Notes from the visit to a brand that sells a radio-controlled racing yacht online. They need a sail winch servo: it bolts in like a standard-size servo and winds the sheet line on a drum. It goes into new boats and is posted as a spare. Their winch returns are mostly water damage and stripped gears.

- **Volume and cost:** 10,000 a year; works cost no more than €18.
- **Travel:** 2.3 turns of the drum, at least 160 mm of 0.5 mm line; end to end in 2.5 s with a slack sheet at 6 V.
- **Pull at 6 V:** 40 N in a gust; 15 N held through a 30-minute race.
- **Repeatability:** the same stick position gives the same sheet length within 2 mm.
- **Abuse:** a snagged line pulls the drum sideways with 60 N. A thumb or a parcel presses on its rim with 50 N. Owners turn the drum by hand with the boat off, and nothing may break.
- **Supply:** four AA cells, 4.8 to 6 V, through the boat's switch; at most 7.8 W at 6 V.
- **Signal:** pulses of 1 to 2 ms at 50 Hz. Three-way plug for 0.64 mm square pins at 2.54 mm, supply in the middle. The receiver is up to 250 mm away.
- **Water:** fresh and salt spray; must still work after 10 minutes standing in 20 mm of bilge water.
- **Tray:** opening 41 × 20.5 mm, with a relief for the lead in one end, 8 mm wide and 2 mm deep. Four fixings on 49.2 × 9.5 mm, with 4.5 mm rubber bushes.
- **Room:** 30 mm below the tray's face, 28 mm above it; nothing that turns may sweep more than 35 mm across.
- **Spare drums:** the output takes the 25-tooth, 5.9 mm servo spline and an M3 screw.
- **Mass:** 65 g at most.

The designer's answer:

**What the sheet asks of the drum**

In 2.3 turns, 160 mm of line needs a barrel of at least 22.1 mm. The 35 mm sweep would allow about 29 mm with 3 mm flanges, but that needs 16% more torque than 25 mm for line that nobody asked for. I take 25 mm, which winds 2.3 × π × 25 = 181 mm. Three wraps of 0.5 mm line lie side by side on its 3.0 mm flat, so the pull is the same at both ends of travel.

The line's centre runs at 12.75 mm radius. A gust needs 40 N × 12.75 mm = 0.51 N m, and holding needs 0.19 N m. A 60 N snag puts about 0.77 N m into the gears, so the teeth are sized for that.

**The gear ratio has a window**

A brushless motor needs six switches and costs more, so the €18 decides for a brushed three-pole can motor, 17 mm across. It gives 4.2 mN m at 1.4 A on 6 V. Behind the bridge and lead I expect 3.85 mN m at 1.3 A, which is 7.8 W. It runs free at 16,500 rpm.

I allow for 66% of the torque reaching the drum, because most gears run on plain bores and the shaft has a seal. The gust then needs at least 0.51 / (0.00385 × 0.66) = 201:1. The 2.5 s travel allows at most 299:1. I choose 245:1, which gives 0.62 N m at stall and 400°/s.

**Four stages in a 20 mm case**

Even at 201:1, three stages would need 5.9:1 each. With an 11-tooth pinion at module 0.3, that is a 65-tooth wheel of 19.5 mm pitch diameter, which leaves no room for walls in a 20.5 mm opening. Four stages fit: 10:50, 12:48 and 11:49 at module 0.3, then 12:33 at module 0.5.

The first three stages share 9 mm centres. They climb back and forth between a 2 mm centre shaft and a 1.5 mm post above the motor. The second wheel is a cup that turns round the housing over the motor pinion. On the centre shaft the first pinion has 12 teeth, which leaves 0.5 mm of wall; ten would leave about 0.2 mm.

Materials follow the load. The first wheel is moulded acetal. The motor pinion, first pinion and second wheel are hobbed brass. At 0.77 N m the last mesh carries 0.77 N m / (8.25 mm × cos 20°) = 99 N. Over its 3.15 mm face, Hertz's formula gives roughly 1,200 MPa on the flanks, so both last stages are steel. Their pinions are 420 hardened to 48 HRC, and the third wheel is toughened 42CrMo4. Each of the first three wheels is pressed over its pinion's own teeth, turned down to a stub, so the torque doesn't depend on friction.

**A shaft that survives a snag**

The output gear, its shaft and the spline are one metal injection moulding in 420. This saves machining and joining separate pieces at this volume. Only its two ball-bearing seats are ground.

The 6 × 10 × 3 mm bearings stand 12.9 mm apart. A 60 N pull at the line hole loads the upper one with 60 × 26.65 / 12.9 = 124 N; with the tooth force it can reach about 180 N. The weakest shaft section is the seal groove, 5.2 mm across with the M3 thread inside. It sees 711 N mm / 12.3 mm³ = 58 MPa in bending, or 79 MPa with the torque. The groove's sharp corners may treble that to about 240 MPa; even annealed, 420 yields only at about 345 MPa.

To hold the cost, ball bearings go only here. The centre shaft sits in two brass bushes.

**Knowing which turn it is on**

A single-turn encoder on the shaft loses the turn at switch-off. A potentiometer geared 2:1 would have to turn 414°, more than its 330° track. Two 15:30 acetal stages make 4:1, so the travel is 207° and the potentiometer sits on the output's own axis, under the shaft. Backlash and the idler's play come to about 3° at the drum, or 0.7 mm of line.

**A case that sheds heat and keeps water out**

Holding 15 N takes about 0.39 A, which leaves 0.39² × 4.3 Ω = 0.65 W in the motor. An all-ABS case would trap that heat. An all-aluminium case would add about 12 g (7 cm³ × 1.65 g/cm³) and take the mass to about 70 g.

So only the layer round the motor is aluminium, an extrusion sawn to length, faced and anodised. Its pocket leaves 0.05 mm round the can. Base, deck and cover are moulded ABS, with the bearing, bush and post seats moulded in.

Each of the three seams has a silicone gasket, 0.85 mm high in a 0.6 mm groove, squeezed 29%. O-rings seal the output shaft and the four screw heads, and a rubber grommet grips the lead's cores.

The moulded acetal drum has a cup in its top, which leaves a 1 mm barrel wall, and eight ribs underneath to carry a press on the rim.

**Board, wires and lead**

One 1 mm board lies at the bottom, beside the motor. A foam pad presses it up against two ribs in the aluminium. Two wires go to the motor and three to the potentiometer. All are soldered, which saves connectors, and none crosses a moving joint. The flat three-core lead is about 310 mm long outside its boot.

**Putting it together and opening it**

- Bush, post, idler pin and lower bearing go into the deck, then the motor from below.
- The first gear slides under the housing and the centre shaft is pushed through it. Second gear, output gear and third gear follow, then the upper bearing, seals and cover.
- The sensor is screwed under the deck, and the aluminium section slides over the motor.
- The wires are soldered with the board beside the case, before board and grommet go in.
- The base closes it with four 2 × 30 mm screws from below, which thread into the cover. Then the drum goes on, and the plug is fitted to the lead.

For service, one M3 screw frees the drum and the four case screws open every layer.

**Check against the brief**

- Turns and line: met, 2.3 turns and 181 mm.
- Travel time: 828° / 400°/s = 2.1 s at the motor's free speed, against 2.5 s. Not shown yet with the drag of gears and seal and the time to start and stop; to be tested.
- Gust pull: 0.62 N m / 12.75 mm = 49 N at 6 V; met on paper, to be tested because it rests on the 66%.
- Held pull: rated 0.21 N m, or 16 N; 30 minutes' heating to be tested.
- Repeatability: about 0.7 mm from the sensor gears; to be tested with the controller.
- Snag: the shaft has margin; the gear teeth and the plastic seats are to be tested at 0.77 N m. The bearings need a static rating above 180 N, to be confirmed. A pull straight across the case works the cover's tabs hardest, 60 N × 22.5 mm = 1.35 N m against fixings only 9.5 mm apart; to be tested on a tray.
- Press on the rim: 50 N passes through the shaft's shoulder and lower bearing into the deck; drum and bearing to be tested.
- Turning by hand: there is no stop to break, but see below. To be tested.
- Supply: missed narrowly. The motor alone takes 7.8 W at stall, and the controller and potentiometer add up to 0.06 W. The controller's software must cap the motor's current; then to be tested.
- Plug and lead: met, three sockets at 2.54 mm with the supply in the middle, and about 310 mm of lead for 250 mm. Signal: to be tested once the controller's software is loaded.
- Bilge water, fresh and salt spray: to be tested.
- Tray: the case is 40.5 × 20.2 mm and the fixings match; met. The grommet's flange stands out 0.9 mm and clears the relief. Its soft boot reaches 4.75 mm out and must bend through; to be tried. The drum's upper flange overhangs two of the fixings, so the drum comes off for mounting.
- Room: met, 26 of 30 mm below, 25 of 28 mm above, 31 of 35 mm sweep.
- Spline and screw: met, 25 teeth on 5.9 mm, and M3.
- Mass: estimated 58 g; to be weighed.
- Cost: not costed; to be worked out against €18 at 10,000 a year before release. The brushed motor, moulded layers, sawn extrusion, plain bores and soldered wires serve it.

**What I accept, and what stays open**

With no stop, a drum turned by hand can leave the sensor's track 246° past either limit. The controller then refuses to drive until the drum is turned back. Past 366° the wiper is back on its track from the other end, so the controller reads four turns wrong and drives the drum to a false position. That is still open: the sensor must tell those turns apart, or the drum needs a stop that turning by hand can't break. Whether owners may be left to wind back or index the drum is a question for the buyer. There is no brake, so the motor holds the sheet and draws current all race. At 4.8 V, pull and speed fall by about a fifth.

design.py (build123d, millimetres) builds the pieces and their assembly, and ends with product, the parts list, where each made piece names the folder of its shop programs. Part 1 of 2:

FILE: design.py
"""Sail winch servo: a standard-size digital servo whose drum winds 2.3 turns of sheet line."""
import math
from collections import namedtuple

from build123d import *

# ---- Case: four layers on the floor, the drum and the lead at +x
CASE_L, CASE_W, CASE_R = 40.5, 20.2, 1.7
BASE_TOP, METAL_TOP, DECK_TOP, SHOULDER, ROOF, NECK_TOP = 3.6, 21.6, 26.0, 34.2, 36.3, 37.8
DRAFT, FINE_DRAFT = 1.0, 0.6
WALL = 1.2
LEAD_IN = 0.3  # on spigots, lips, stubs and shaft ends
RIM, SPIGOT_PLAY = 1.3, 0.1  # width of the aluminium's sealing faces, and the play of what enters it
LIP_OUT, LIP_IN, LIP_PLAY, LIP_H, LOW_LIP_H = 1.2, 2.3, 0.03, 1.5, 0.9  # the deck's lips, which centre the cover: insets, play and heights
SEAL_W, SEAL_H, SEAL_LAND, SEAL_DEPTH = 0.45, 0.85, 0.5, 0.6  # the seams' gaskets, and their grooves in base and deck
SEAL_PIP_D, SEAL_PIP_H, SEAL_PIP_PITCH = 0.8, 0.2, (7.5, 10.0)
SCREW_X, SCREW_Y, SCREW_L, SCREW_HOLE, SCREW_PILOT = 17.7, 7.5, 30, 2.15, 1.6
SCREW_HEAD = (4.8, 0.8)  # a wide, low head that bears outside the screw's seal
SCREWS = [(i * SCREW_X, j * SCREW_Y) for i in (-1, 1) for j in (-1, 1)]

# ---- Axes
OUT_X, CENTRE_X, MOTOR_X = 10.0, -1.25, -10.25
TRAVEL, DRUM_ANGLE = 828, 60

# ---- Base
HEAD_RECESS_R, HEAD_SEAT = 2.7, 1.7
BASE_FLOOR, BASE_WALL, BASE_LIP_H, MOTOR_RELIEF = 1.0, 2.15, 0.8, 0.5
SCREW_SEAL_BORE, SCREW_SEAL_CORD, SCREW_SEAL_SEAT_D, SCREW_SEAL_DEPTH = 1.8, 0.5, 3.2, 0.4
PAD_X, PAD_L, PAD_W, PAD_T, FILM_R = 7.8, 9.0, 13.0, 3.0, 1.0

# ---- Middle section
METAL_WALL, RECESS, RECESS_R, LUG_R, CHANNEL_D, CHANNEL_SLIT, EDGE_BREAK = 1.4, 1.15, 1.3, 2.2, 2.3, 1.7, 0.15
POCKET_D, POCKET_MOUTH_X, BOARD_RIB_X, BOARD_RIB_R = 17.1, -17.1, 14.9, 0.9
NOTCH_W, NOTCH_H = 5.6, 4.0

# ---- Deck
SPIGOT_H, DECK_FLOOR = 1.0, 22.4
DECK_UNDER = METAL_TOP - SPIGOT_H
HOOD_R, HOOD_CEILING, HOOD_TOP, POST_FOOT, POST_BOSS_TOP, PIN_BOSS_D = 3.35, 25.3, 26.3, 26.6, 28.6, 4.0

# ---- Gear cover
TAB_SPAN, TAB_W, TAB_T, TAB_R = 55.6, 17.8, 2.7, 1.2
MOUNT_X, MOUNT_Y, MOUNT_D, MOUNT_SLOT = 49.2, 9.5, 4.5, 2.7  # standard servo tray pattern
RIB_T, RIB_H, RIB_TOE, RIB_BLEND = 1.6, 2.7, 26.7, 0.2
TOP_W, RAMP_FOOT, RAMP_TOP, NECK_D = 18.3, -16.5, -14.5, 12.4
LABEL_X, LABEL_L, LABEL_W, LABEL_SINK, LABEL_T, LABEL_SINK_R = -8.15, 10.0, 15.0, 0.3, 0.15, 0.2
GROOVE_R, GROOVE_W, GROOVE_DEPTH, GROOVE_BLEND = 3.25, 0.9, 0.25, 0.9
BOSS_FACE, SHAFT_HOLE = 33.25, 6.5

# ---- Drum
DRUM_TOP, DRUM_UNDER, UPPER_D, LOWER_D, FLANGE_EDGE = 51.0, 43.6, 31.0, 30.0, 1.0
BARREL_D, BARREL_FROM, BARREL_TO, DRUM_BLEND = 25.0, 45.8, 49.3, 0.35
CUP_D, CUP_FLOOR, WELL_D, LINE_HOLE_D, LINE_HOLE_Z, CROWN = 23.0, 44.7, 6.2, 1.5, 48.45, 0.25
WELL_FLOOR, HUB_D, HUB_END = 42.5, 8.6, 38.55
DRUM_RIBS, DRUM_RIB_T, DRUM_RIB_H = 8, 0.9, 3.5

# ---- Gears: module, teeth, profile shift, thinning for backlash, pressure angle
Gear = namedtuple("Gear", "m z shift play angle", defaults=[20])
PINION_0, WHEEL_1 = Gear(0.3, 10, 0.4, 0.02), Gear(0.3, 50, -0.4, 0.04)
PINION_1, WHEEL_2 = Gear(0.3, 12, 0.3, 0.02), Gear(0.3, 48, -0.3, 0.02)
PINION_2, WHEEL_3 = Gear(0.3, 11, 0.35, 0.02), Gear(0.3, 49, -0.35, 0.02)
PINION_3, WHEEL_4 = Gear(0.5, 12, 0.3, 0.02), Gear(0.5, 33, -0.3, 0.03)
SENSE_PINION, SENSE_WHEEL = Gear(0.3, 15, 0.2, 0.015), Gear(0.3, 30, -0.2, 0.015)
SPLINE, SPLINE_D, SPLINE_ROOT = Gear(0.224, 25, 0, 0, 38), 5.9, 5.3  # the 25-tooth servo spline
# Heights of the gears' faces, from and to. Each shaft's gears float 0.2, and at the end of it the wheels still clear each other by 0.2
PINION_0_Z, WHEEL_1_Z = (22.4, 25.0), (23.6, 24.8)
PINION_1_Z, WHEEL_2_Z = (23.55, 27.1), (25.2, 26.7)
PINION_2_Z, WHEEL_3_Z = (28.65, 33.1), (30.65, 32.85)
PINION_3_Z, WHEEL_4_Z = (27.15, 33.15), (27.2, 30.35)
SENSE_PINION_Z, IDLER_Z, SENSE_WHEEL_Z = (17.7, 20.1), (15.3, 17.5, 18.9), (15.5, 17.0)
CUP_GEAR_D, CUP_GEAR_BORE, CUP_GEAR_Z = 9.2, 7.3, (28.8, 30.2)
# A wheel sits on its pinion's teeth, turned down to a stub: the stub's diameter, and the wheel's hole before broaching
STUB_1, STUB_2, STUB_3 = (3.9, 3.2), (3.6, 2.9), (6.4, 5.3)
METAL_GRIP, PLASTIC_GRIP, TOOTH_EDGE = 0.02, 0.06, 0.15  # interference on the diameter, and the chamfer on teeth that slide into mesh
GATE_WELL_X, GATE_WELL_D, GATE_WELL_DEPTH = 2.5, 1.8, 0.5  # in the top of idler and sensor wheel

# ---- Shafts and bearings
END_PLAY = 0.2
CENTRE_D, CENTRE_L, CENTRE_FOOT, CENTRE_BORE, CENTRE_RELIEF = 2.0, 14, 21.25, 2.03, 2.4
BUSH_D, BUSH_L, BUSH_EDGE, BUSH_FOOT = 4.0, 1.8, 0.15, 21.7
PIN_D, PIN_L, POST_BORE = 1.5, 8, 1.55
IDLER_PIN_D, IDLER_PIN_TOP, IDLER_BORE = 2.0, 22.5, 2.03
SEAT_GRIP, SEAT_PLAY = 0.05, 0.05  # on the diameter, in moulded seats that grip and in those that only steady
PIN_GRIP = 0.02  # no more, or the small pins craze their bosses; each is also steadied and shut in at its other end
BEARING_ID, BEARING_OD, BEARING_W, RING_SPLIT, LOWER_BEARING, UPPER_BEARING = 6, 10, 3, 7.1, 20.3, 33.2
COLLAR_D, SPLINE_Z, TAIL_D, TAIL_FLAT = 6.7, (38.5, 41.5), 2.0, 0.65
SHAFT_SEAL_BORE, SHAFT_SEAL_CORD, GLAND_D, GLAND_Z = 5.0, 0.8, 5.2, (36.6, 37.7)  # the ring is stretched into a groove of the shaft, and squeezed 17 % by the neck
WEB_GROOVE_R, WEB_GROOVE_W, WEB_GROOVE_DEPTH, TAP_DEPTH, CORE_HOLE_D, CORE_HOLE_DEPTH = 5.0, 2.8, 1.6, 6.0, 2.2, 17.0

# ---- Motor and position sensor
MOTOR_D, MOTOR_L, MOTOR_BOSS_D, MOTOR_SCREW_Y, KNURL_D, MOTOR_TAG = 17.0, 17.0, 4.8, 5.5, 1.59, (3.0, 4.0, -18.4)
IDLER_ANGLE, SENSOR_ANGLE, SENSOR_SCREW_R = 148, 68, 6.8
CARRIER_Z, CARRIER_SEAT, CARRIER_D, CARRIER_LOBE, SENSOR_BOSS_D = (13.8, 15.2), 14.7, 9.4, 4.3, 3.1
POT_D, POT_H, POT_EAR_T, POT_COLLAR_D, POT_SHAFT_D, POT_FLAT, POT_GRIP = 10.0, 4.0, 0.8, 5.0, 3.0, 0.9, 0.1
POT_TAGS, POT_TAG_L = [(x, -2.5) for x in (-1.7, 0, 1.7)], 1.2

# ---- Board, with the places of its wire pads
BOARD_T, BOARD_FROM, BOARD_TO, BOARD_W, LEAD_HOLE_D = 1.0, -2.6, 17.5, 17.3, 0.8
BOARD_Z = BASE_TOP + RECESS - BOARD_T
LEAD_PADS = [(14.2, y) for y in (-1.8, 0, 1.8)]
POT_PADS, SENSOR_WIRE_BEND = [(6.0, y) for y in (-5.2, -3.5, -1.8)], 1.8
MOTOR_PADS, MOTOR_WIRE_BOW, MOTOR_WIRE_Z = [(0.2, y) for y in (-4.6, 4.6)], 2.0, (1.5, 2.35)

# ---- Grommet, lead and plug
CORE_D, LEAD_Z, BOOT_TIP, BOOT_ROOT, BOOT_END = 1.3, 5.75, 25.0, (6.2, 3.9), (5.6, 2.9)
GROMMET_FLANGE, GROMMET_SQUEEZE, LEAD_GRIP = (6.8, 5.0, 0.9), 0.4, 0.08
PLUG_L, PLUG_W, PLUG_T, PLUG_STEP, PLUG_PITCH = 13.0, 7.5, 2.5, 7.3, 2.54  # JR servo plug, mates with 0.64 square pins
PLUG_AT = Pos(37.5, -4.4, 10.1) * Rot(0, 0, 22) * Rot(0, 12, 0)
BAND_AT, BAND_W, BAND_H, BAND_R, BAND_CORD = Pos(55.5, 8.6, 5.5) * Rot(0, 0, 46) * Rot(0, -20, 0), 14.2, 9.2, 3.8, 1.5
HANK_ANGLE = 40
# The folded lead's middle core: x, y, z, and how far the ribbon leans about the hank's length
HANK = [(30.5, 1, 7, -25), (40.5, 5, 5.5, -15), (53.5, 12, 4.6, -10), (61, 18.5, 6, -45), (68.5, 19.5, 4, -60),
        (75.5, 21.5, 3, -80), (78.5, 20, 3, -80), (74, 17, 2.4, -70), (65, 14.5, 2.4, -30), (54.5, 9.5, 3, -5),
        (42, 1.5, 2, -15), (34.5, -4.5, 2, -35), (31.5, -4, 4, -45), (35.5, 1, 6, -35), (43.5, 5.5, 7, -10),
        (53, 11, 6.2, 10), (62.5, 16, 6.5, 55), (72, 22, 6.5, 80), (79, 25.5, 6.5, 85), (80, 22.5, 7, 85),
        (75, 19.5, 7.5, 75), (66, 15.5, 8, 55), (53.5, 10.5, 7.7, 10), (40, 4, 8.6, -25), (31.5, -2.5, 8, -45),
        (28.5, -6.5, 5, -45), (32, -9.5, 2, -40), (39, -5.5, 2, -25), (48, 2, 2.2, -10), (56.5, 7.5, 3.2, 10),
        (63.5, 12.5, 3.5, 55), (68, 13.5, 4, 80), (68.5, 9.5, 5, 90), (63.5, 7, 5, 120), (57, 6, 5.5, 165)]

HALF_L, HALF_W = CASE_L / 2, CASE_W / 2
UP = (Align.CENTER, Align.CENTER, Align.MIN)
DOWN = (Align.CENTER, Align.CENTER, Align.MAX)


def polar(r, degrees, x=0.0):
    return x + r * math.cos(math.radians(degrees)), r * math.sin(math.radians(degrees))


def level(z):
    return Plane.XY.offset(z)


def tip_d(gear):
    return gear.m * (gear.z + 2 + 2 * gear.shift)


IDLER_AT = polar(SENSE_PINION.m * (SENSE_PINION.z + SENSE_WHEEL.z) / 2, IDLER_ANGLE, OUT_X)
SENSOR_SCREWS = [polar(r, SENSOR_ANGLE, OUT_X) for r in (SENSOR_SCREW_R, -SENSOR_SCREW_R)]
MOTOR_SCREWS = [(MOTOR_X, y) for y in (-MOTOR_SCREW_Y, MOTOR_SCREW_Y)]


# ---------------------------------------------------------------- Sketches
def teeth(gear, outside=None, inside=None):
    """An involute gear's outline with a tooth on +x; outside and inside are diameters that crop the teeth."""
    pitch_r, pressure = gear.m * gear.z / 2, math.radians(gear.angle)
    base_r, tip_r = pitch_r * math.cos(pressure), (outside or tip_d(gear)) / 2
    root_r = inside / 2 if inside else pitch_r - gear.m * (1.25 - gear.shift)
    at_pitch = (math.pi / 2 + 2 * gear.shift * math.tan(pressure) - gear.play / gear.m) / gear.z

    def half_tooth(r):
        roll = math.acos(min(base_r / r, 1))
        return math.degrees(at_pitch + math.tan(pressure) - pressure - math.tan(roll) + roll)

    radii = [root_r + (tip_r - root_r) * k / 4 for k in range(5)]
    step, edges = 360 / gear.z, []
    for middle in (k * step for k in range(gear.z)):
        rise = [Vector(*polar(r, middle - half_tooth(r))) for r in radii]
        fall = [Vector(*polar(r, middle + half_tooth(r))) for r in reversed(radii)]
        edges += [Edge.make_spline(rise), Edge.make_three_point_arc(rise[-1], polar(tip_r, middle), fall[0]), Edge.make_spline(fall),
                  Edge.make_three_point_arc(fall[-1], polar(root_r, middle + step / 2), polar(root_r, middle + step - half_tooth(root_r)))]
    return Face(Wire(edges))


def toothed_hole(pinion, stub, grip=METAL_GRIP):
    """The hole that grips a pinion's stub by its tips and flanks."""
    return teeth(pinion._replace(play=pinion.play + grip / 2), stub[0] - grip, stub[1])


def flatted(d, flat):
    """A round with one flat, at that distance from the axis on +x."""
    with BuildSketch() as s:
        Circle(d / 2)
        with Locations((flat + d / 2, 0)):
            Rectangle(d, d, mode=Mode.SUBTRACT)
    return s.sketch


def case_plan(inset=0.0):
    with BuildSketch() as s:
        RectangleRounded(CASE_L - 2 * inset, CASE_W - 2 * inset, max(CASE_R - inset, 0.4))
    return s.sketch


def corners(r):
    """Four blocks that fill the case's corners and reach r past each screw."""
    with BuildSketch() as s:
        with GridLocations(2 * (SCREW_X - r + 6), 2 * (SCREW_Y - r + 6), 2, 2):
            RectangleRounded(12, 12, r)
    return s.sketch


def room_plan(inset, boss_r, blend):
    """The inside of a layer: its plan less the wall and the four screw bosses."""
    with BuildSketch() as s:
        Rectangle(CASE_L - 2 * inset, CASE_W - 2 * inset)
        add(corners(boss_r), mode=Mode.SUBTRACT)
        fillet([v for v in s.vertices() if abs(v.X) > HALF_L - inset - 0.001 or abs(v.Y) > HALF_W - inset - 0.001], blend)
    return s.sketch


def recess_plan(play=0.0):
    """The recess in each end of the middle section; with play, the spigot that enters it."""
    with BuildSketch() as s:
        Rectangle(CASE_L - 2 * (RIM + RECESS_R), CASE_W - 2 * (RIM + RECESS_R))
        add(corners(LUG_R + 0.05 + RECESS_R), mode=Mode.SUBTRACT)
        offset(amount=RECESS_R - play)
    return s.sketch


def seal_groove():
    """Lies in the plastic face of a seam, with a wall on each side."""
    with BuildSketch() as s:
        add(case_plan(SEAL_LAND))
        add(case_plan(LIP_OUT), mode=Mode.SUBTRACT)
    return s.sketch


def section_plan(pocket_d=POCKET_D):
    """The extruded profile: motor pocket, board room, four open screw channels and two ribs over the board."""
    with BuildSketch() as board_room:
        Rectangle(CASE_L - 2 * METAL_WALL, CASE_W - 2 * METAL_WALL)
        with Locations((MOTOR_X - CASE_L / 2, 0)):
            Rectangle(CASE_L, CASE_W, mode=Mode.SUBTRACT)
        with Locations((MOTOR_X, 0)):
            Circle(POCKET_D / 2 + WALL, mode=Mode.SUBTRACT)
        fillet(board_room.vertices().filter_by(lambda v: v.X < 0 and abs(v.Y) > 1), 0.8)
        add(corners(LUG_R), mode=Mode.SUBTRACT)
        with Locations([(BOARD_RIB_X, j * (HALF_W - METAL_WALL)) for j in (-1, 1)]):
            Circle(BOARD_RIB_R, mode=Mode.SUBTRACT)
        for j in (-1, 1):
            with Locations(Pos(SCREW_X, j * SCREW_Y) * Rot(0, 0, j * 45)):
                Circle(CHANNEL_D / 2)
                Rectangle(2 * LUG_R, CHANNEL_SLIT, align=(Align.MAX, Align.CENTER))
    with BuildSketch() as motor_room:
        with Locations((MOTOR_X, 0)):
            Circle(pocket_d / 2)
        with Locations((METAL_WALL - HALF_L, 0)):
            Rectangle(POCKET_MOUTH_X + HALF_L - METAL_WALL, 2 * SCREW_Y, align=(Align.MIN, Align.CENTER))
        with Locations(SCREWS[:2]):
            Circle(CHANNEL_D / 2)
        fillet(motor_room.vertices().filter_by(lambda v: abs(v.X - POCKET_MOUTH_X) < 0.001 and abs(v.Y) < 6), 0.4)
    with BuildSketch() as s:
        add(case_plan())
        add([board_room.sketch, motor_room.sketch], mode=Mode.SUBTRACT)
    return s.sketch


def top_plan(inset, start):
    """The raised top: square at the motor end, half round about the output."""
    with BuildSketch() as s:
        with Locations((start, 0)):
            Rectangle(OUT_X - start, TOP_W - 2 * inset, align=(Align.MIN, Align.CENTER))
        with Locations((OUT_X, 0)):
            Circle(TOP_W / 2 - inset)
    return s.sketch


def board_plan():
    with BuildSketch() as s:
        with Locations((BOARD_FROM, 0)):
            Rectangle(BOARD_TO - BOARD_FROM, BOARD_W, align=(Align.MIN, Align.CENTER))
        with Locations((MOTOR_X, 0)):
            Circle(MOTOR_D / 2 + 0.3, mode=Mode.SUBTRACT)
        add(corners(LUG_R + 0.25), mode=Mode.SUBTRACT)
        fillet(s.vertices().filter_by(lambda v: v.X > 0 and abs(v.Y) > BOARD_W / 2 - 0.001), 1.1)
    return s.sketch


# ---------------------------------------------------------------- Case
def spigot(root, tip):
    """What enters the middle section's recess, from the height of the seam to that of its chamfered tip."""
    with BuildPart() as p:
        extrude(level(root) * recess_plan(SPIGOT_PLAY), amount=tip - root, dir=(0, 0, 1))
        chamfer(p.edges().filter_by_position(Axis.Z, tip - 0.01, tip + 0.01), LEAD_IN)
    return p.part


def base_skin():
    with BuildPart() as p:
        extrude(level(BASE_TOP) * case_plan(), amount=-BASE_TOP, taper=DRAFT)
        extrude(corners(HEAD_RECESS_R), amount=HEAD_SEAT, mode=Mode.SUBTRACT)
        fillet(p.faces().sort_by(Axis.Z)[0].edges(), 0.35)
        with Locations([(x, y, HEAD_SEAT) for x, y in SCREWS]):
            Cylinder(SCREW_SEAL_SEAT_D / 2, SCREW_SEAL_DEPTH, align=UP, mode=Mode.SUBTRACT)  # seats of the screw seals
    return p.part


def make_base():
    with BuildPart() as lips:  # they locate it in the middle section
        with BuildSketch(level(BASE_TOP)):
            with GridLocations(CASE_L - 2 * BASE_WALL + 2, 9.4, 2, 2):
                Rectangle(2, 2)
            with Locations([(BOARD_FROM - 2.1, j * (HALF_W - BASE_WALL + 1)) for j in (-1, 1)]):
                Rectangle(3.8, 2)
        extrude(amount=BASE_LIP_H)
        add(spigot(BASE_TOP, BASE_TOP + BASE_LIP_H), mode=Mode.INTERSECT)
    with BuildPart() as p:
        add(base_skin())
        extrude(level(BASE_TOP) * room_plan(BASE_WALL, HEAD_RECESS_R + 1, 0.3), amount=BASE_FLOOR - BASE_TOP, mode=Mode.SUBTRACT)
        fillet(p.edges().filter_by_position(Axis.Z, BASE_FLOOR - 0.01, BASE_FLOOR + 0.01), 0.25)
        extrude(level(BASE_TOP) * seal_groove(), amount=-SEAL_DEPTH, mode=Mode.SUBTRACT)
        with Locations((MOTOR_X, 0, BASE_TOP)):  # room for a motor at the long end of its tolerance
            Cylinder(POCKET_D / 2, MOTOR_RELIEF, align=DOWN, mode=Mode.SUBTRACT)
        add(lips.part)
        with Locations([(x, y, 0) for x, y in SCREWS]):
            Cylinder(SCREW_HOLE / 2, BASE_TOP, align=UP, mode=Mode.SUBTRACT)
    return p.part


def make_middle_section():
    with BuildPart() as p:
        extrude(level(BASE_TOP) * section_plan(), amount=METAL_TOP - BASE_TOP)
        ends = p.faces().sort_by(Axis.Z)
        chamfer(ends[0].outer_wire().edges() + ends[-1].outer_wire().edges(), EDGE_BREAK)
        for z in (BASE_TOP, METAL_TOP - RECESS):
            extrude(level(z) * recess_plan(), amount=RECESS, mode=Mode.SUBTRACT)
        with Locations((HALF_L, 0, BASE_TOP)):
            Box(3 * METAL_WALL, NOTCH_W, NOTCH_H, align=UP, mode=Mode.SUBTRACT)
    return p.part


def hood():
    """The housing over the motor pinion that carries the post."""
    with BuildPart() as p:
        with Locations((MOTOR_X, 0, DECK_FLOOR)):
            Cone(HOOD_R, HOOD_R - 0.06, HOOD_TOP - DECK_FLOOR, align=UP)
    return p.part


def hood_room():
    """The motor's pilot, the room for its pinion, and the window through which the first wheel reaches it."""
    with BuildPart() as p:
        with Locations((MOTOR_X, 0, DECK_UNDER)):
            Cylinder(HOOD_R, DECK_FLOOR - DECK_UNDER, align=UP)
        add(hood())
        with Locations((CENTRE_X, 0, DECK_UNDER)):
            Cone(tip_d(WHEEL_1) / 2 + 0.4, tip_d(WHEEL_1) / 2 + 0.3, HOOD_CEILING - DECK_UNDER, align=UP, mode=Mode.INTERSECT)
        with Locations((MOTOR_X, 0, DECK_UNDER)):
            Cone(MOTOR_BOSS_D / 2 + 0.04, MOTOR_BOSS_D / 2 - 0.02, HOOD_CEILING - DECK_UNDER, align=UP)
    return p.part


def deck_lips(height):
    """Lips along the sides, clear of the screw bosses and the first wheel, with a lead-in for the cover."""
    with BuildPart() as p:
        extrude(level(DECK_TOP) * case_plan(LIP_OUT), amount=height, taper=FINE_DRAFT)
        chamfer(p.faces().sort_by(Axis.Z)[-1].edges(), LEAD_IN)
        with BuildSketch(level(DECK_TOP)):
            Rectangle(CASE_L - 2 * LIP_IN, CASE_W - 2 * LIP_IN)
            with GridLocations(CASE_L, CASE_W, 2, 2):
                Rectangle(11, 11)
            with Locations((CENTRE_X, 0)):
                Rectangle(5, CASE_W)
        extrude(amount=height, mode=Mode.SUBTRACT)
    return p.part


def deck_upper():
    """The deck from its lower seam up, before the through holes."""
    with BuildPart() as p:
        extrude(level(METAL_TOP) * case_plan(), amount=DECK_TOP - METAL_TOP, taper=FINE_DRAFT)
        step = Plane.YZ.offset(OUT_X - tip_d(WHEEL_4) / 4)  # the lips are lower where the output wheel passes over them
        add([split(deck_lips(LIP_H), step, Keep.BOTTOM, mode=Mode.PRIVATE), split(deck_lips(LOW_LIP_H), step, Keep.TOP, mode=Mode.PRIVATE)])
        extrude(level(DECK_TOP) * room_plan(LIP_IN, 2.1, 0.2), amount=DECK_FLOOR - DECK_TOP, taper=FINE_DRAFT, mode=Mode.SUBTRACT)
        with Locations((CENTRE_X, 0, DECK_FLOOR)):  # running room for the first wheel
            Cone(tip_d(WHEEL_1) / 2 + 0.3, tip_d(WHEEL_1) / 2 + 0.35, DECK_TOP - DECK_FLOOR, align=UP, mode=Mode.SUBTRACT)
        extrude(level(DECK_TOP) * seal_groove(), amount=-SEAL_DEPTH, mode=Mode.SUBTRACT)
        add(hood())
        with Locations((MOTOR_X, 0, HOOD_TOP)):
            Cylinder(PIN_BOSS_D / 2, POST_BOSS_TOP - HOOD_TOP, align=UP)
        with Locations((CENTRE_X, 0, DECK_FLOOR)):
            Cylinder(BUSH_D / 2 + WALL, BUSH_FOOT + BUSH_L - 0.15 - DECK_FLOOR, align=UP)
        with Locations((OUT_X, 0, DECK_FLOOR)):
            Cylinder(BEARING_OD / 2 + WALL, LOWER_BEARING + BEARING_W - DECK_FLOOR, align=UP)
        with Locations((*IDLER_AT, DECK_FLOOR)):
            Cylinder(PIN_BOSS_D / 2, LOWER_BEARING + BEARING_W - DECK_FLOOR, align=UP)
    return p.part


def seat(d, mouth, floor, lead_in=0.2, draft=0.0):
    """A cored hole with a lead-in, from the height of its mouth to that of its floor; d is its size half way."""
    step, lean = math.copysign(lead_in, floor - mouth), abs(floor - mouth) / 2 * math.tan(math.radians(draft))
    with BuildPart() as p:
        with BuildSketch(Plane.XZ):
            Polygon((0, mouth), (d / 2 + lean + lead_in, mouth), (d / 2 + lean, mouth + step), (d / 2 - lean, floor), (0, floor), align=None)
        revolve(axis=Axis.Z)
    return p.part


def deck_seats():
    """Press seats of post, bush and lower bearing, and the pocket for the centre shaft's end, open to the top"""
    return [Pos(MOTOR_X, 0) * seat(PIN_D - PIN_GRIP, POST_BOSS_TOP, POST_FOOT),
            Pos(CENTRE_X, 0) * seat(BUSH_D - SEAT_GRIP, BUSH_FOOT + BUSH_L - 0.15, BUSH_FOOT),
            Pos(CENTRE_X, 0) * seat(CENTRE_RELIEF, BUSH_FOOT, CENTRE_FOOT, 0.1),
            Pos(OUT_X, 0) * seat(BEARING_OD - SEAT_GRIP, LOWER_BEARING + BEARING_W, LOWER_BEARING, 0.3)]


def make_deck():
    with BuildPart() as p:
        add(deck_upper())
        add(spigot(METAL_TOP, DECK_UNDER))
        extrude(level(METAL_TOP) * seal_groove(), amount=SEAL_DEPTH, mode=Mode.SUBTRACT)
        with Locations((OUT_X, 0, DECK_UNDER)):
            Cylinder(BEARING_OD / 2 + WALL, DECK_UNDER - LOWER_BEARING + 1, align=DOWN)
        with Locations((*IDLER_AT, DECK_UNDER)):
            Cylinder(PIN_BOSS_D / 2, DECK_UNDER - IDLER_Z[2] - END_PLAY, align=DOWN)
        with Locations([(x, y, CARRIER_SEAT) for x, y in SENSOR_SCREWS]):
            Cone(SENSOR_BOSS_D / 2, SENSOR_BOSS_D / 2 + 0.1, DECK_UNDER - CARRIER_SEAT, align=UP)
        add([hood_room(), *deck_seats(), Pos(*IDLER_AT) * seat(IDLER_PIN_D - PIN_GRIP, IDLER_Z[2] + END_PLAY, IDLER_PIN_TOP)], mode=Mode.SUBTRACT)
        add([Pos(x, y) * seat(1.3, CARRIER_SEAT, DECK_UNDER - 0.6, draft=FINE_DRAFT) for x, y in SENSOR_SCREWS], mode=Mode.SUBTRACT)
        add([Pos(x, y) * seat(SCREW_HOLE, METAL_TOP, DECK_TOP, 0.1, FINE_DRAFT) for x, y in SCREWS], mode=Mode.SUBTRACT)
        with Locations((OUT_X, 0, LOWER_BEARING)):
            Cylinder(RING_SPLIT / 2 + 0.65, 3, align=DOWN, mode=Mode.SUBTRACT)
        with Locations([(x, y, DECK_UNDER) for x, y in MOTOR_SCREWS]):
            Cylinder(0.9, DECK_FLOOR - DECK_UNDER, align=UP, mode=Mode.SUBTRACT)
    return p.part


def cover_skin():
    with BuildPart() as tabs:
        with BuildSketch(level(DECK_TOP)):
            RectangleRounded(TAB_SPAN, TAB_W, TAB_R)
            with GridLocations(MOUNT_X, MOUNT_Y, 2, 2):
                Circle(MOUNT_D / 2, mode=Mode.SUBTRACT)
            with GridLocations(TAB_SPAN, MOUNT_Y, 2, 2):
                Rectangle(TAB_SPAN - MOUNT_X, MOUNT_SLOT, mode=Mode.SUBTRACT)
        extrude(amount=TAB_T)
        fillet(tabs.edges().filter_by(Axis.Z).filter_by(lambda e: abs(e.center().X) > TAB_SPAN / 2 - 0.01 and abs(e.center().Y) < MOUNT_Y / 2 + MOUNT_SLOT / 2 + 0.01), 0.25)
        fillet(tabs.faces().sort_by(Axis.Z)[-1].edges(), 0.2)
    with BuildPart() as ribs:
        with BuildSketch(Plane.XZ):
            tab_top = DECK_TOP + TAB_T
            Polygon((-RIB_TOE, DECK_TOP), (RIB_TOE, DECK_TOP), (RIB_TOE, tab_top - 0.01), (HALF_L - 0.2, tab_top + RIB_H),
                    (0.2 - HALF_L, tab_top + RIB_H), (-RIB_TOE, tab_top - 0.01), align=None)
        extrude(amount=RIB_T / 2, both=True)
        fillet(ribs.edges().filter_by(Plane.XZ).filter_by(lambda e: e.center().Z > tab_top), RIB_BLEND)
    with BuildPart() as top:
        extrude(level(SHOULDER) * top_plan(0, RAMP_FOOT), amount=ROOF - SHOULDER, taper=2 * DRAFT)
        with BuildSketch(Plane.XZ):
            Polygon((RAMP_FOOT, SHOULDER), (RAMP_TOP, ROOF), (RAMP_FOOT, ROOF), align=None)
        extrude(amount=HALF_W, both=True, mode=Mode.SUBTRACT)
        fillet(top.edges().filter_by(lambda e: e.center().Z > ROOF - 0.01 or (e.center().Z > SHOULDER + 0.01 and e.center().X < RAMP_TOP)), 0.3)
    with BuildPart() as p:
        extrude(level(DECK_TOP) * case_plan(), amount=SHOULDER - DECK_TOP, taper=DRAFT)
        fillet(p.faces().sort_by(Axis.Z)[-1].edges(), 0.5)
        add([tabs.part, ribs.part, top.part])
        with Locations((OUT_X, 0, ROOF)):
            Cylinder(NECK_D / 2, NECK_TOP - ROOF, align=UP)
        fillet(p.faces().sort_by(Axis.Z)[-1].edges(), 0.2)
        with BuildSketch(level(ROOF)):
            with Locations((LABEL_X, 0)):
                RectangleRounded(LABEL_L + 0.6, LABEL_W + 0.6, LABEL_SINK_R)
        extrude(amount=-LABEL_SINK, mode=Mode.SUBTRACT)
        with BuildSketch(level(ROOF)) as groove:  # the groove that bows round the centre shaft
            with Locations((CENTRE_X, 0)):
                Circle(GROOVE_R)
                Rectangle(GROOVE_W, CASE_W)
                Circle(GROOVE_R - GROOVE_W, mode=Mode.SUBTRACT)
            with Locations((CENTRE_X - GROOVE_W / 2, 0)):
                Rectangle(CASE_W, CASE_W, align=(Align.MAX, Align.CENTER), mode=Mode.SUBTRACT)
            fillet(groove.vertices().filter_by(lambda v: v.X < CENTRE_X and abs(v.Y) < GROOVE_R), GROOVE_BLEND)
        extrude(amount=-GROOVE_DEPTH, mode=Mode.SUBTRACT)
    return p.part


def make_gear_cover():
    ceiling, bearing_top = ROOF - WALL, UPPER_BEARING + BEARING_W + END_PLAY  # the lower bearing locates the shaft; this one floats
    with BuildPart() as room:
        loft([level(z) * room_plan(LIP_OUT - LIP_PLAY + lean, 1.8 + lean, 0.4) for z, lean in ((DECK_TOP, 0), (SHOULDER - WALL, 0.07))], ruled=True)
        extrude(level(SHOULDER - WALL) * top_plan(WALL, RAMP_TOP + 0.5), amount=ROOF - SHOULDER)
        with BuildSketch(level(BOSS_FACE)):
            with Locations((OUT_X, 0)):
                Circle(BEARING_OD / 2 + WALL)
            with Locations((CENTRE_X, 0)):
                Circle(BUSH_D / 2 + WALL)
            with Locations((MOTOR_X, 0)):
                Circle(PIN_BOSS_D / 2)
        extrude(amount=ceiling - BOSS_FACE, mode=Mode.SUBTRACT)
    with BuildPart() as p:
        add(cover_skin())
        add(room.part, mode=Mode.SUBTRACT)
        add([Pos(OUT_X, 0) * seat(BEARING_OD + SEAT_PLAY, BOSS_FACE, bearing_top, 0.3),
             Pos(CENTRE_X, 0) * seat(BUSH_D - SEAT_GRIP, BOSS_FACE, BOSS_FACE + BUSH_L),
             Pos(CENTRE_X, 0) * seat(CENTRE_RELIEF, BOSS_FACE + BUSH_L, CENTRE_FOOT + CENTRE_L + END_PLAY, 0.1),
             Pos(MOTOR_X, 0) * seat(PIN_D + SEAT_PLAY, BOSS_FACE, POST_FOOT + PIN_L + END_PLAY),
             Pos(OUT_X, 0) * seat(SHAFT_HOLE, bearing_top, NECK_TOP, LEAD_IN, DRAFT),
             *[Pos(x, y) * seat(SCREW_PILOT, DECK_TOP, HEAD_SEAT + SCREW_L + 1, draft=FINE_DRAFT) for x, y in SCREWS]], mode=Mode.SUBTRACT)
    return p.part


def make_case_seal():
    """Lies more than two thirds deep in its groove, where pips hold it until the seam closes"""
    middle, (along, across) = (SEAL_LAND + LIP_OUT) / 2, SEAL_PIP_PITCH
    with BuildPart() as p:
        with BuildSketch():
            add(case_plan(middle - SEAL_W / 2))
            add(case_plan(middle + SEAL_W / 2), mode=Mode.SUBTRACT)
        extrude(amount=SEAL_H / 2, both=True)
        fillet(p.edges().filter_by(Plane.XY), SEAL_W / 2 - 0.02)
        for pips in (GridLocations(along, CASE_W - 2 * middle, 5, 2), GridLocations(CASE_L - 2 * middle, across, 2, 2)):
            with pips:
                Cylinder(SEAL_PIP_D / 2, SEAL_PIP_H)
    return p.part


def make_label():
    with BuildPart() as p:
        with BuildSketch():
            RectangleRounded(LABEL_L, LABEL_W, FILM_R)
        extrude(amount=LABEL_T)
    return p.part


def make_insulating_pad():
    """Foam, drawn at its free thickness: it bears on the bridge, and presses the board up against the aluminium's ribs"""
    with BuildPart() as p:
        with BuildSketch():
            RectangleRounded(PAD_L, PAD_W, FILM_R)
        extrude(amount=PAD_T)
    return p.part


def lead_way():
    """Grips the three cores of the ribbon, to seal them and take a pull."""
    with BuildSketch(Plane.YZ) as s:
        with GridLocations(CORE_D, 0, 3, 1):
            Circle(CORE_D / 2 - LEAD_GRIP)
        Rectangle(2 * CORE_D, 0.3)
    return s.sketch


def grommet_skin():
    """Along x, with the case's outer face at the origin and the lead on the axis."""
    wide, high, thick = GROMMET_FLANGE
    with BuildPart() as p:
        with Locations((-METAL_WALL - thick, 0, BASE_TOP - LEAD_Z)):
            Box(thick, wide, high, align=(Align.MIN, Align.CENTER, Align.MIN))
            Box(METAL_WALL + thick, NOTCH_W + GROMMET_SQUEEZE, NOTCH_H + GROMMET_SQUEEZE, align=(Align.MIN, Align.CENTER, Align.MIN))
        with BuildSketch(Plane.YZ):
            RectangleRounded(wide, high, 0.5)
        extrude(amount=thick)
        for x, size in ((thick, BOOT_ROOT), (BOOT_TIP - HALF_L, BOOT_END)):
            with BuildSketch(Plane.YZ.offset(x)):
                RectangleRounded(*size, 0.5)
        loft()
    return p.part


def lead_mouth():
    """The funnel through which the lead is threaded"""
    with BuildPart() as p:
        for depth, flare in ((0, LEAD_IN), (3 * LEAD_IN, -LEAD_IN)):
            with BuildSketch(Plane.YZ.offset(BOOT_TIP - HALF_L - depth)):
                SlotCenterToCenter(2 * CORE_D, CORE_D + flare)
        loft()
    return p.part


def make_grommet():
    with BuildPart() as p:
        add(grommet_skin())
        add(lead_mouth(), mode=Mode.SUBTRACT)
        extrude(lead_way(), amount=BOOT_TIP - HALF_L, both=True, mode=Mode.SUBTRACT)
    return p.part


# ---------------------------------------------------------------- Drum
UPPER_RIM, LOWER_RIM = DRUM_TOP - CROWN - FLANGE_EDGE / 2, DRUM_UNDER + FLANGE_EDGE / 2


def drum_skin():
    """Flanges, barrel, hub and the ribs between them, before cup and holes."""
    edge = FLANGE_EDGE / 2
    upper, lower, barrel = UPPER_D / 2 - edge, LOWER_D / 2 - edge, BARREL_D / 2
    with BuildPart() as ribs:
        with BuildSketch(level(DRUM_UNDER)):
            with PolarLocations(barrel / 2 + 1, DRUM_RIBS):
                Rectangle(barrel, DRUM_RIB_T)
        extrude(amount=-DRUM_RIB_H, taper=FINE_DRAFT)
        with Locations((0, 0, DRUM_UNDER)):
            Cone(HUB_D / 2 + 0.5, barrel, DRUM_RIB_H, align=DOWN, mode=Mode.INTERSECT)
    with BuildPart() as p:
        with BuildSketch(Plane.XZ) as half:
            with BuildLine():
                Polyline((CUP_D / 2, DRUM_TOP), (0, DRUM_TOP), (0, HUB_END), (HUB_D / 2 - 0.1, HUB_END), (HUB_D / 2, DRUM_UNDER), (lower, DRUM_UNDER))
                ThreePointArc((lower, DRUM_UNDER), (lower + edge, LOWER_RIM), (lower + 0.5 * edge, LOWER_RIM + 0.866 * edge))
                Polyline((lower + 0.5 * edge, LOWER_RIM + 0.866 * edge), (barrel, BARREL_FROM), (barrel, BARREL_TO), (upper + 0.259 * edge, UPPER_RIM - 0.966 * edge))
                ThreePointArc((upper + 0.259 * edge, UPPER_RIM - 0.966 * edge), (upper + edge, UPPER_RIM), (upper, UPPER_RIM + edge))
                TangentArc((CUP_D / 2, DRUM_TOP), (upper, UPPER_RIM + edge), tangent=(1, 0))
            make_face()
            fillet(half.vertices().filter_by(lambda v: min(abs(v.X - barrel), abs(v.X - HUB_D / 2)) < 0.001), DRUM_BLEND)
        revolve(axis=Axis.Z)
        add(ribs.part)
    return p.part


def drum_cup():
    """The cup with its rounded rim, the well for the screw's head and the screw's hole."""
    with BuildPart() as p:
        with BuildSketch(Plane.XZ) as half:
            Polygon((0, SPLINE_Z[1]), (1.6, SPLINE_Z[1]), (1.6, WELL_FLOOR), (WELL_D / 2 - 0.05, WELL_FLOOR), (WELL_D / 2, CUP_FLOOR), (CUP_D / 2 - 0.1, CUP_FLOOR),
                    (CUP_D / 2, DRUM_TOP), (CUP_D / 2 + 1, DRUM_TOP), (CUP_D / 2 + 1, DRUM_TOP + 1), (0, DRUM_TOP + 1), align=None)
            fillet(half.vertices().filter_by(lambda v: abs(v.Y - CUP_FLOOR) < 0.001 or abs(v.X - CUP_D / 2) < 0.001), DRUM_BLEND)
        revolve(axis=Axis.Z)
    return p.part


def line_hole():
    with BuildPart() as p:
        with BuildSketch(Plane.YZ):
            with Locations((0, LINE_HOLE_Z)):
                Circle(LINE_HOLE_D / 2)
        extrude(amount=UPPER_D / 2)
    return p.part


def make_drum():
    with BuildPart() as p:
        add(drum_skin())
        add([drum_cup(), line_hole()], mode=Mode.SUBTRACT)
        socket = teeth(SPLINE._replace(play=-0.02), SPLINE_D + 0.05, SPLINE_ROOT + 0.1)  # 25-tooth servo spline
        extrude(level(HUB_END) * socket, amount=SPLINE_Z[1] - HUB_END, mode=Mode.SUBTRACT)
        with Locations((0, 0, HUB_END)):
            Cone(3.05, 2.65, 0.4, align=UP, mode=Mode.SUBTRACT)
    return p.part


# ---------------------------------------------------------------- Gear train, each on its own axis at its working height
def pinion_profile(gear, heights, stub=None, shoulder=None, stub_up=False):
    """A pinion's blank as (diameter, z) from the bottom up: the stub for its wheel runs from the shoulder to one end, which has a lead-in."""
    tip, (foot, top) = round(tip_d(gear), 3), heights
    if not stub:
        return [(tip - 2 * TOOTH_EDGE, foot), (tip, foot + TOOTH_EDGE), (tip, top - TOOTH_EDGE), (tip - 2 * TOOTH_EDGE, top)]
    free, pressed, way = (foot, top, 1) if stub_up else (top, foot, -1)
    return [(tip - 2 * TOOTH_EDGE, free), (tip, free + way * TOOTH_EDGE), (tip, shoulder), (stub[0], shoulder),
            (stub[0], pressed - way * LEAD_IN), (stub[0] - 2 * LEAD_IN, pressed)][::way]


MOTOR_BLANK = pinion_profile(PINION_0, PINION_0_Z)
FIRST_BLANK = pinion_profile(PINION_1, PINION_1_Z, STUB_1, WHEEL_1_Z[1])
SECOND_BLANK = pinion_profile(PINION_2, PINION_2_Z, STUB_2, CUP_GEAR_Z[1])
THIRD_BLANK = pinion_profile(PINION_3, PINION_3_Z, STUB_3, WHEEL_3_Z[0], stub_up=True)


def pinion(gear, profile, bore):
    foot, top = profile[0][1], profile[-1][1]
    with BuildPart() as p:
        with BuildSketch(Plane.XZ):
            Polygon((bore / 2, foot), *[(d / 2, z) for d, z in profile], (bore / 2, top), align=None)
        revolve(axis=Axis.Z)
        chamfer(p.edges().filter_by(GeomType.CIRCLE).filter_by(lambda e: abs(e.radius - bore / 2) < 0.001), 0.1)
        extrude(level(foot - 1) * teeth(gear, tip_d(gear) + 0.02), amount=top - foot + 2, mode=Mode.INTERSECT)
    return p.part


def make_motor_pinion():
    return pinion(PINION_0, MOTOR_BLANK, PIN_D)


def make_first_pinion():
    return pinion(PINION_1, FIRST_BLANK, CENTRE_BORE)


def make_second_pinion():
    return pinion(PINION_2, SECOND_BLANK, POST_BORE)


def make_third_pinion():
    return pinion(PINION_3, THIRD_BLANK, CENTRE_BORE)


def mouth_d(stub):
    """The countersink that centres a stub in its wheel, until the teeth find their gaps."""
    return stub[0] + 0.1


def countersink(d, z, way):
    """A 90 degree cone from a face at that height; way is 1 into the metal above it, -1 into that below."""
    with BuildPart() as p:
        with BuildSketch(Plane.XZ):
            Polygon((0, z), (d / 2, z), (0, z + way * d / 2), align=None)
        revolve(axis=Axis.Z)
    return p.part


def wheel(gear, heights, hole, mouth):
    with BuildPart() as p:
        extrude(level(heights[0]) * teeth(gear), amount=heights[1] - heights[0])
        extrude(level(heights[0]) * hole, amount=heights[1] - heights[0], mode=Mode.SUBTRACT)
        add(mouth, mode=Mode.SUBTRACT)
    return p.part


def make_first_wheel():
    return wheel(WHEEL_1, WHEEL_1_Z, toothed_hole(PINION_1, STUB_1, PLASTIC_GRIP), countersink(mouth_d(STUB_1), WHEEL_1_Z[1], -1))


def make_second_wheel():
    """A cup that stands over the hood, with the teeth on its brim."""
    with BuildPart() as p:
        extrude(level(WHEEL_2_Z[0]) * teeth(WHEEL_2), amount=WHEEL_2_Z[1] - WHEEL_2_Z[0])
        with Locations((0, 0, WHEEL_2_Z[0])):
            Cylinder(CUP_GEAR_D / 2, CUP_GEAR_Z[1] - WHEEL_2_Z[0], align=UP)
            Cylinder(CUP_GEAR_BORE / 2, CUP_GEAR_Z[0] - WHEEL_2_Z[0], align=UP, mode=Mode.SUBTRACT)
        extrude(level(CUP_GEAR_Z[0]) * toothed_hole(PINION_2, STUB_2), amount=CUP_GEAR_Z[1] - CUP_GEAR_Z[0], mode=Mode.SUBTRACT)
        add(countersink(mouth_d(STUB_2), CUP_GEAR_Z[1], -1), mode=Mode.SUBTRACT)
    return p.part


def make_third_wheel():
    return wheel(WHEEL_3, WHEEL_3_Z, toothed_hole(PINION_3, STUB_3), countersink(mouth_d(STUB_3), WHEEL_3_Z[0], 1))


def flatted_end(d, flat, root, tip):
    """A shaft's end with one flat, from the height of its root to that of its chamfered tip."""
    with BuildPart() as p:
        extrude(level(root) * flatted(d, flat), amount=tip - root, dir=(0, 0, 1))
        chamfer(p.edges().filter_by_position(Axis.Z, tip - 0.01, tip + 0.01), LEAD_IN)
    return p.part


def output_shaft(stock=0.0):
    """Tail, bearing seats, collars and spline; stock is left on the seats for grinding."""
    (tail_end, tail_root), lower_top, (spline_foot, end) = SENSE_PINION_Z, LOWER_BEARING + BEARING_W, SPLINE_Z
    journal, collar, lean = BEARING_ID / 2 + stock, COLLAR_D / 2, 0.06 if stock else 0
    with BuildPart() as p:
        with BuildSketch(Plane.XZ):
            Polygon((0, tail_root), (journal - 0.3, tail_root), (journal, tail_root + 0.3), (journal + lean, lower_top), (collar, lower_top),
                    (collar + 0.08, WHEEL_4_Z[1] - 1), (collar, UPPER_BEARING), (journal + lean, UPPER_BEARING), (journal, GLAND_Z[1] + 0.3),
                    (SPLINE_D / 2 + 0.01, spline_foot), (0, spline_foot), align=None)
        revolve(axis=Axis.Z)
        add(flatted_end(TAIL_D, TAIL_FLAT, tail_root, tail_end))
        extrude(level(spline_foot) * teeth(SPLINE, SPLINE_D, SPLINE_ROOT), amount=end - spline_foot)
    return p.part


def web_groove():
    with BuildPart() as p:
        with BuildSketch(level(WHEEL_4_Z[0])):
            Circle(WEB_GROOVE_R + WEB_GROOVE_W / 2)
            Circle(WEB_GROOVE_R - WEB_GROOVE_W / 2, mode=Mode.SUBTRACT)
        extrude(amount=WEB_GROOVE_DEPTH)
    return p.part


def output_core():
    """The cored hole, whose mouth is tapped M3 for the drum screw."""
    return seat(CORE_HOLE_D, SPLINE_Z[1], SPLINE_Z[1] - CORE_HOLE_DEPTH, 0.3, FINE_DRAFT)


def make_output_gear():
    with BuildPart() as p:
        add(output_shaft())
        extrude(level(WHEEL_4_Z[0]) * teeth(WHEEL_4), amount=WHEEL_4_Z[1] - WHEEL_4_Z[0])
        add([web_groove(), output_core()], mode=Mode.SUBTRACT)
        with Locations((0, 0, SPLINE_Z[1])):
            Cylinder(1.5, TAP_DEPTH, align=DOWN, mode=Mode.SUBTRACT)
        with BuildSketch(level(GLAND_Z[0])):
            Circle(BEARING_OD / 2)
            Circle(GLAND_D / 2, mode=Mode.SUBTRACT)
        extrude(amount=GLAND_Z[1] - GLAND_Z[0], mode=Mode.SUBTRACT)
    return p.part


def make_bush():
    """Its outside has a straight knurl that bites into the plastic; drawn plain"""
    with BuildPart() as p:
        Cylinder(BUSH_D / 2, BUSH_L, align=UP)
        Cylinder(CENTRE_BORE / 2, BUSH_L, align=UP, mode=Mode.SUBTRACT)
        chamfer(p.edges().filter_by(GeomType.CIRCLE), BUSH_EDGE)
    return p.part


# ---------------------------------------------------------------- Position feedback
def gate_well(face):
    """Sinks the gate's scar below a wheel's top face, clear of what passes over it."""
    with BuildPart() as p:
        with Locations((GATE_WELL_X, 0, face)):
            Cone(GATE_WELL_D / 2 - 0.1, GATE_WELL_D / 2, GATE_WELL_DEPTH, align=DOWN)
    return p.part


def make_feedback_pinion():
    return wheel(SENSE_PINION, SENSE_PINION_Z, flatted(TAIL_D - PLASTIC_GRIP, TAIL_FLAT - PLASTIC_GRIP / 2), countersink(TAIL_D + 2 * LEAD_IN, SENSE_PINION_Z[1], -1))

def make_feedback_idler(bore=IDLER_BORE):
    """Reamed to its pin: with 0.03 of backlash a mesh, the drum turns about 3 degrees before the sensor follows."""
    foot, step, top = IDLER_Z
    with BuildPart() as p:
        extrude(level(foot) * teeth(SENSE_PINION), amount=step - foot)
        extrude(level(step) * teeth(SENSE_WHEEL), amount=top - step)
        with Locations((0, 0, foot)):
            Cylinder(bore / 2, top - foot, align=UP, mode=Mode.SUBTRACT)
        add(gate_well(top), mode=Mode.SUBTRACT)
    return p.part


def make_sensor_wheel():
    with BuildPart() as p:
        add(wheel(SENSE_WHEEL, SENSE_WHEEL_Z, flatted(POT_SHAFT_D - POT_GRIP, POT_FLAT - POT_GRIP / 2), countersink(POT_SHAFT_D + LEAD_IN, SENSE_WHEEL_Z[0], 1)))
        add(gate_well(SENSE_WHEEL_Z[1]), mode=Mode.SUBTRACT)
    return p.part


def make_sensor_carrier():
    """About the output axis, with its screws on x; its plate keeps the wires out of the gears."""
    pin_angle, pin_r = IDLER_ANGLE - SENSOR_ANGLE, math.dist(IDLER_AT, (OUT_X, 0))
    screws = [(-SENSOR_SCREW_R, 0), (SENSOR_SCREW_R, 0)]
    with BuildPart() as p:
        with BuildSketch(level(CARRIER_Z[0])):
            SlotCenterToCenter(2 * SENSOR_SCREW_R, CARRIER_LOBE)
            with Locations(Pos(*polar(pin_r / 2, pin_angle)) * Rot(0, 0, pin_angle)):
                SlotCenterToCenter(pin_r, CARRIER_D)
            Circle(POT_COLLAR_D / 2 + 0.03, mode=Mode.SUBTRACT)
            with Locations(screws):
                Circle(0.9, mode=Mode.SUBTRACT)
        extrude(amount=CARRIER_Z[1] - CARRIER_Z[0])
        add([Pos(x, y) * seat(SENSOR_BOSS_D + 0.08, CARRIER_Z[1], CARRIER_SEAT, 0.1) for x, y in screws], mode=Mode.SUBTRACT)
        add(Pos(*polar(pin_r, pin_angle)) * seat(IDLER_PIN_D + SEAT_PLAY, CARRIER_Z[1], IDLER_PIN_TOP - PIN_L - END_PLAY, 0.15), mode=Mode.SUBTRACT)
    return p.part


def make_control_board():
    with BuildPart() as p:
        with BuildSketch():
            add(board_plan())
            with Locations(LEAD_PADS):
                Circle(LEAD_HOLE_D / 2, mode=Mode.SUBTRACT)
        extrude(amount=BOARD_T)
    return p.part


# ---------------------------------------------------------------- Bought parts
def make_motor():
    """Can with its magnets and brush cap; the front face is z = 0."""
    with BuildPart() as p:
        Cylinder(MOTOR_D / 2, MOTOR_L, align=DOWN)
        fillet(p.edges().filter_by(GeomType.CIRCLE), 0.5)
        Cylinder(MOTOR_BOSS_D / 2, 1.0, align=UP)
        with Locations((0, 0, -MOTOR_L)):
            Cylinder(6.4, 0.8, align=DOWN)
            Cylinder(2.4, 1.6, align=DOWN)
        x, y, z = MOTOR_TAG
        with Locations((x, -y, z), (x, y, z)):
            Box(0.3, 1.4, 1.4)
        with Locations((0, 0, -3.2)):
            Cylinder(5.9, MOTOR_L - 4.2, align=DOWN, mode=Mode.SUBTRACT)
        Cylinder(PIN_D / 2 + 0.02, 2 * (MOTOR_L + 1), mode=Mode.SUBTRACT)
        with Locations((0, -MOTOR_SCREW_Y), (0, MOTOR_SCREW_Y)):
            Cylinder(0.8, 2.9, align=DOWN, mode=Mode.SUBTRACT)
    return p.part


def make_motor_rotor():
    """Shaft, three-pole armature and commutator; the knurl for the pinion is drawn plain at its crests"""
    with BuildPart() as p:
        with Locations((0, 0, -MOTOR_L - 0.95)):
            Cylinder(PIN_D / 2, MOTOR_L + 0.95 + PINION_0_Z[1] - DECK_UNDER, align=UP)
        chamfer(p.edges().filter_by(GeomType.CIRCLE), 0.15)
        with Locations((0, 0, PINION_0_Z[0] + 0.1 - DECK_UNDER)):
            Cylinder(KNURL_D / 2, PINION_0_Z[1] - PINION_0_Z[0] - 0.3, align=UP)
        with BuildSketch(level(-3.6)):
            Circle(5.6)
            with PolarLocations(4.5, 3):
                Rectangle(3.5, 1.2, mode=Mode.SUBTRACT)
        extrude(amount=-9.5)
        with Locations((0, 0, -3.25)):
            Cylinder(1.6, MOTOR_L - 4.3, align=DOWN)
    return p.part


def make_potentiometer():
    """Its mounting face is z = 0, its ears lie on x."""
    with BuildPart() as p:
        Cylinder(POT_D / 2, POT_H, align=DOWN)
        Cylinder(POT_COLLAR_D / 2, CARRIER_Z[1] - CARRIER_Z[0], align=UP)
        with BuildSketch():
            SlotCenterToCenter(2 * SENSOR_SCREW_R, 3.8)
            with GridLocations(2 * SENSOR_SCREW_R, 0, 2, 1):
                Circle(0.9, mode=Mode.SUBTRACT)
        extrude(amount=-POT_EAR_T)
        with Locations([(x, y, -POT_H) for x, y in POT_TAGS]):
            Box(0.9, 0.3, POT_TAG_L, align=DOWN)
        with Locations((0, 0, -2.5)):
            Cylinder(POT_SHAFT_D / 2 + 0.02, 5, align=UP, mode=Mode.SUBTRACT)
    return p.part


def make_potentiometer_shaft():
    foot, top = (z - CARRIER_Z[0] for z in SENSE_WHEEL_Z)
    with BuildPart() as p:
        with Locations((0, 0, -2.45)):
            Cylinder(POT_SHAFT_D / 2, foot + 2.45, align=UP)
        add(flatted_end(POT_SHAFT_D, POT_FLAT, foot, top))
    return p.part


def make_bearing_inner():
    with BuildPart() as p:
        Cylinder(RING_SPLIT / 2, BEARING_W, align=UP)
        Cylinder(BEARING_ID / 2, BEARING_W, align=UP, mode=Mode.SUBTRACT)
        chamfer(p.edges().filter_by(GeomType.CIRCLE).group_by(SortBy.RADIUS)[0], 0.1)
    return p.part


def make_bearing_outer():
    """Outer ring, balls and shields as one solid"""
    with BuildPart() as p:
        Cylinder(BEARING_OD / 2, BEARING_W, align=UP)
        chamfer(p.edges().filter_by(GeomType.CIRCLE), 0.1)
        with Locations((0, 0, 0), (0, 0, BEARING_W)):
            Cylinder(BEARING_OD / 2 - 0.55, 0.3, mode=Mode.SUBTRACT)
        Cylinder(RING_SPLIT / 2 + 0.02, BEARING_W, align=UP, mode=Mode.SUBTRACT)
    return p.part


def pin(d, length):
    with BuildPart() as p:
        Cylinder(d / 2, length, align=UP)
        chamfer(p.edges().filter_by(GeomType.CIRCLE), d / 10)
    return p.part


def screw(d, length, head_d, head_h, socket=None, crown=0.55):
    """A pan or wafer head with a cross recess, or a button head with a hexagon socket."""
    with BuildPart() as p:
        Cylinder(head_d / 2, head_h, align=UP)
        fillet(p.edges().sort_by(Axis.Z)[-1], head_h * crown)
        Cylinder(d / 2, length, align=DOWN)
        chamfer(p.edges().sort_by(Axis.Z)[0], 0.12 * d)
        with BuildSketch(level(head_h)):
            if socket:
                RegularPolygon(socket / 2, 6, major_radius=False)
            else:
                Rectangle(0.5 * head_d, 0.11 * head_d)
                Rectangle(0.11 * head_d, 0.5 * head_d)
        extrude(amount=-0.65 * head_h, mode=Mode.SUBTRACT)
    return p.part


def o_ring(bore, cord):
    with BuildPart() as p:
        Torus((bore + cord) / 2, cord / 2)
    return p.part


def make_band():
    """One band of square section, twice round the folded lead, which passes along x; drawn as two joined rings"""
    with BuildPart() as turn:
        with BuildSketch(Plane.YZ):
            RectangleRounded(BAND_W + BAND_CORD, BAND_H + BAND_CORD, BAND_R + BAND_CORD / 2)
            RectangleRounded(BAND_W - BAND_CORD, BAND_H - BAND_CORD, BAND_R - BAND_CORD / 2, mode=Mode.SUBTRACT)
        extrude(amount=BAND_CORD)
        fillet(turn.edges().filter_by(Plane.YZ), BAND_CORD / 4)
    with BuildPart() as p:
        with Locations((0, 0, 0), (-BAND_CORD, 0, 0)):
            add(turn.part)
    return p.part


PLUG_WAYS = (PLUG_PITCH, 0, -PLUG_PITCH)  # ground, supply, signal


def make_plug_housing():
    """The mouth is at x = 0; each way has a window and a latch finger."""
    with BuildPart() as p:
        Box(PLUG_L, PLUG_W, PLUG_T, align=(Align.MIN, Align.CENTER, Align.CENTER))
        with Locations((PLUG_STEP, 0, PLUG_T / 2)):
            Box(PLUG_L - PLUG_STEP, PLUG_W + 0.4, PLUG_T + 0.3, align=(Align.MIN, Align.CENTER, Align.MAX))
        chamfer(p.edges().filter_by(Axis.X), 0.15)
        for y in PLUG_WAYS:
            with Locations((0.9, y, 0)):
                Box(PLUG_L, 1.7, 1.6, align=(Align.MIN, Align.CENTER, Align.CENTER), mode=Mode.SUBTRACT)
                Box(2, 1.1, 1.1, mode=Mode.SUBTRACT)
            with BuildSketch(Plane.YZ):
                with Locations((y, 0)):
                    Rectangle(1.7, 1.7)
            extrude(amount=0.3, taper=45, mode=Mode.SUBTRACT)
            with BuildSketch():
                with Locations((2.6, y)):
                    Rectangle(PLUG_STEP - 2.8, 1.9, align=(Align.MIN, Align.CENTER))
                with Locations((4.4, y)):
                    Rectangle(PLUG_STEP, 1.1, align=(Align.MIN, Align.CENTER), mode=Mode.SUBTRACT)
            extrude(amount=PLUG_T, mode=Mode.SUBTRACT)
    return p.part


def make_plug_contact():
    with BuildPart() as p:
        with Locations((0.9, 0, 0)):
            Box(10, 1.65, 1.6, align=(Align.MIN, Align.CENTER, Align.CENTER))
            Box(10, 0.7, 0.7, mode=Mode.SUBTRACT)
        with Locations((3.7, 0, 0.8)):
            Box(1.3, 1.1, 0.3, align=UP)
        with Locations((10.9, 0, 0)):
            Cylinder(CORE_D / 2 + 0.02, 5, rotation=(0, 90, 0), mode=Mode.SUBTRACT)
    return p.part


# ---------------------------------------------------------------- Meshes and wires
def meshed(driver, driver_angle, toward, follower):
    """The angle at which a gear, lying that way from its mate, has a gap on the mate's tooth."""
    return toward + 180 + 180 / follower.z - (driver_angle - toward) * driver.z / follower.z


def lead_core(side):
    """One core, from its pad through the grommet and the hank to its contact; side is -1, 0 or 1."""
    def on_plug(x):
        return (PLUG_AT * Pos(x, PLUG_WAYS[side + 1] * (1 if x < PLUG_L + 1 else 0.7), 0)).position

    y, into_plug = side * CORE_D, (on_plug(0) - on_plug(1))
    middle = [Vector(BOOT_TIP, 0, LEAD_Z), *(Vector(p[:3]) for p in HANK), on_plug(PLUG_L)]
    way = [(Vector(*LEAD_PADS[side + 1], BOARD_Z + BOARD_T), Vector(1, 0, 0.7)), (Vector(BOARD_TO, y, LEAD_Z), Vector(1, 0, 0)), (Vector(BOOT_TIP + 0.3, y, LEAD_Z), Vector(1, 0, 0))]
    for before, here, after, (*_, lean) in zip(middle, middle[1:], middle[2:], HANK):
        heading = ((after - here).normalized() + (here - before).normalized()).normalized()
        flat, rise = polar(1, lean)
        across = Vector(*polar(flat, HANK_ANGLE + 90), rise)
        way.append((here + (across - heading * across.dot(heading)).normalized() * y, heading))
    return way + [(on_plug(PLUG_L + 0.3), into_plug), (on_plug(9), into_plug)]
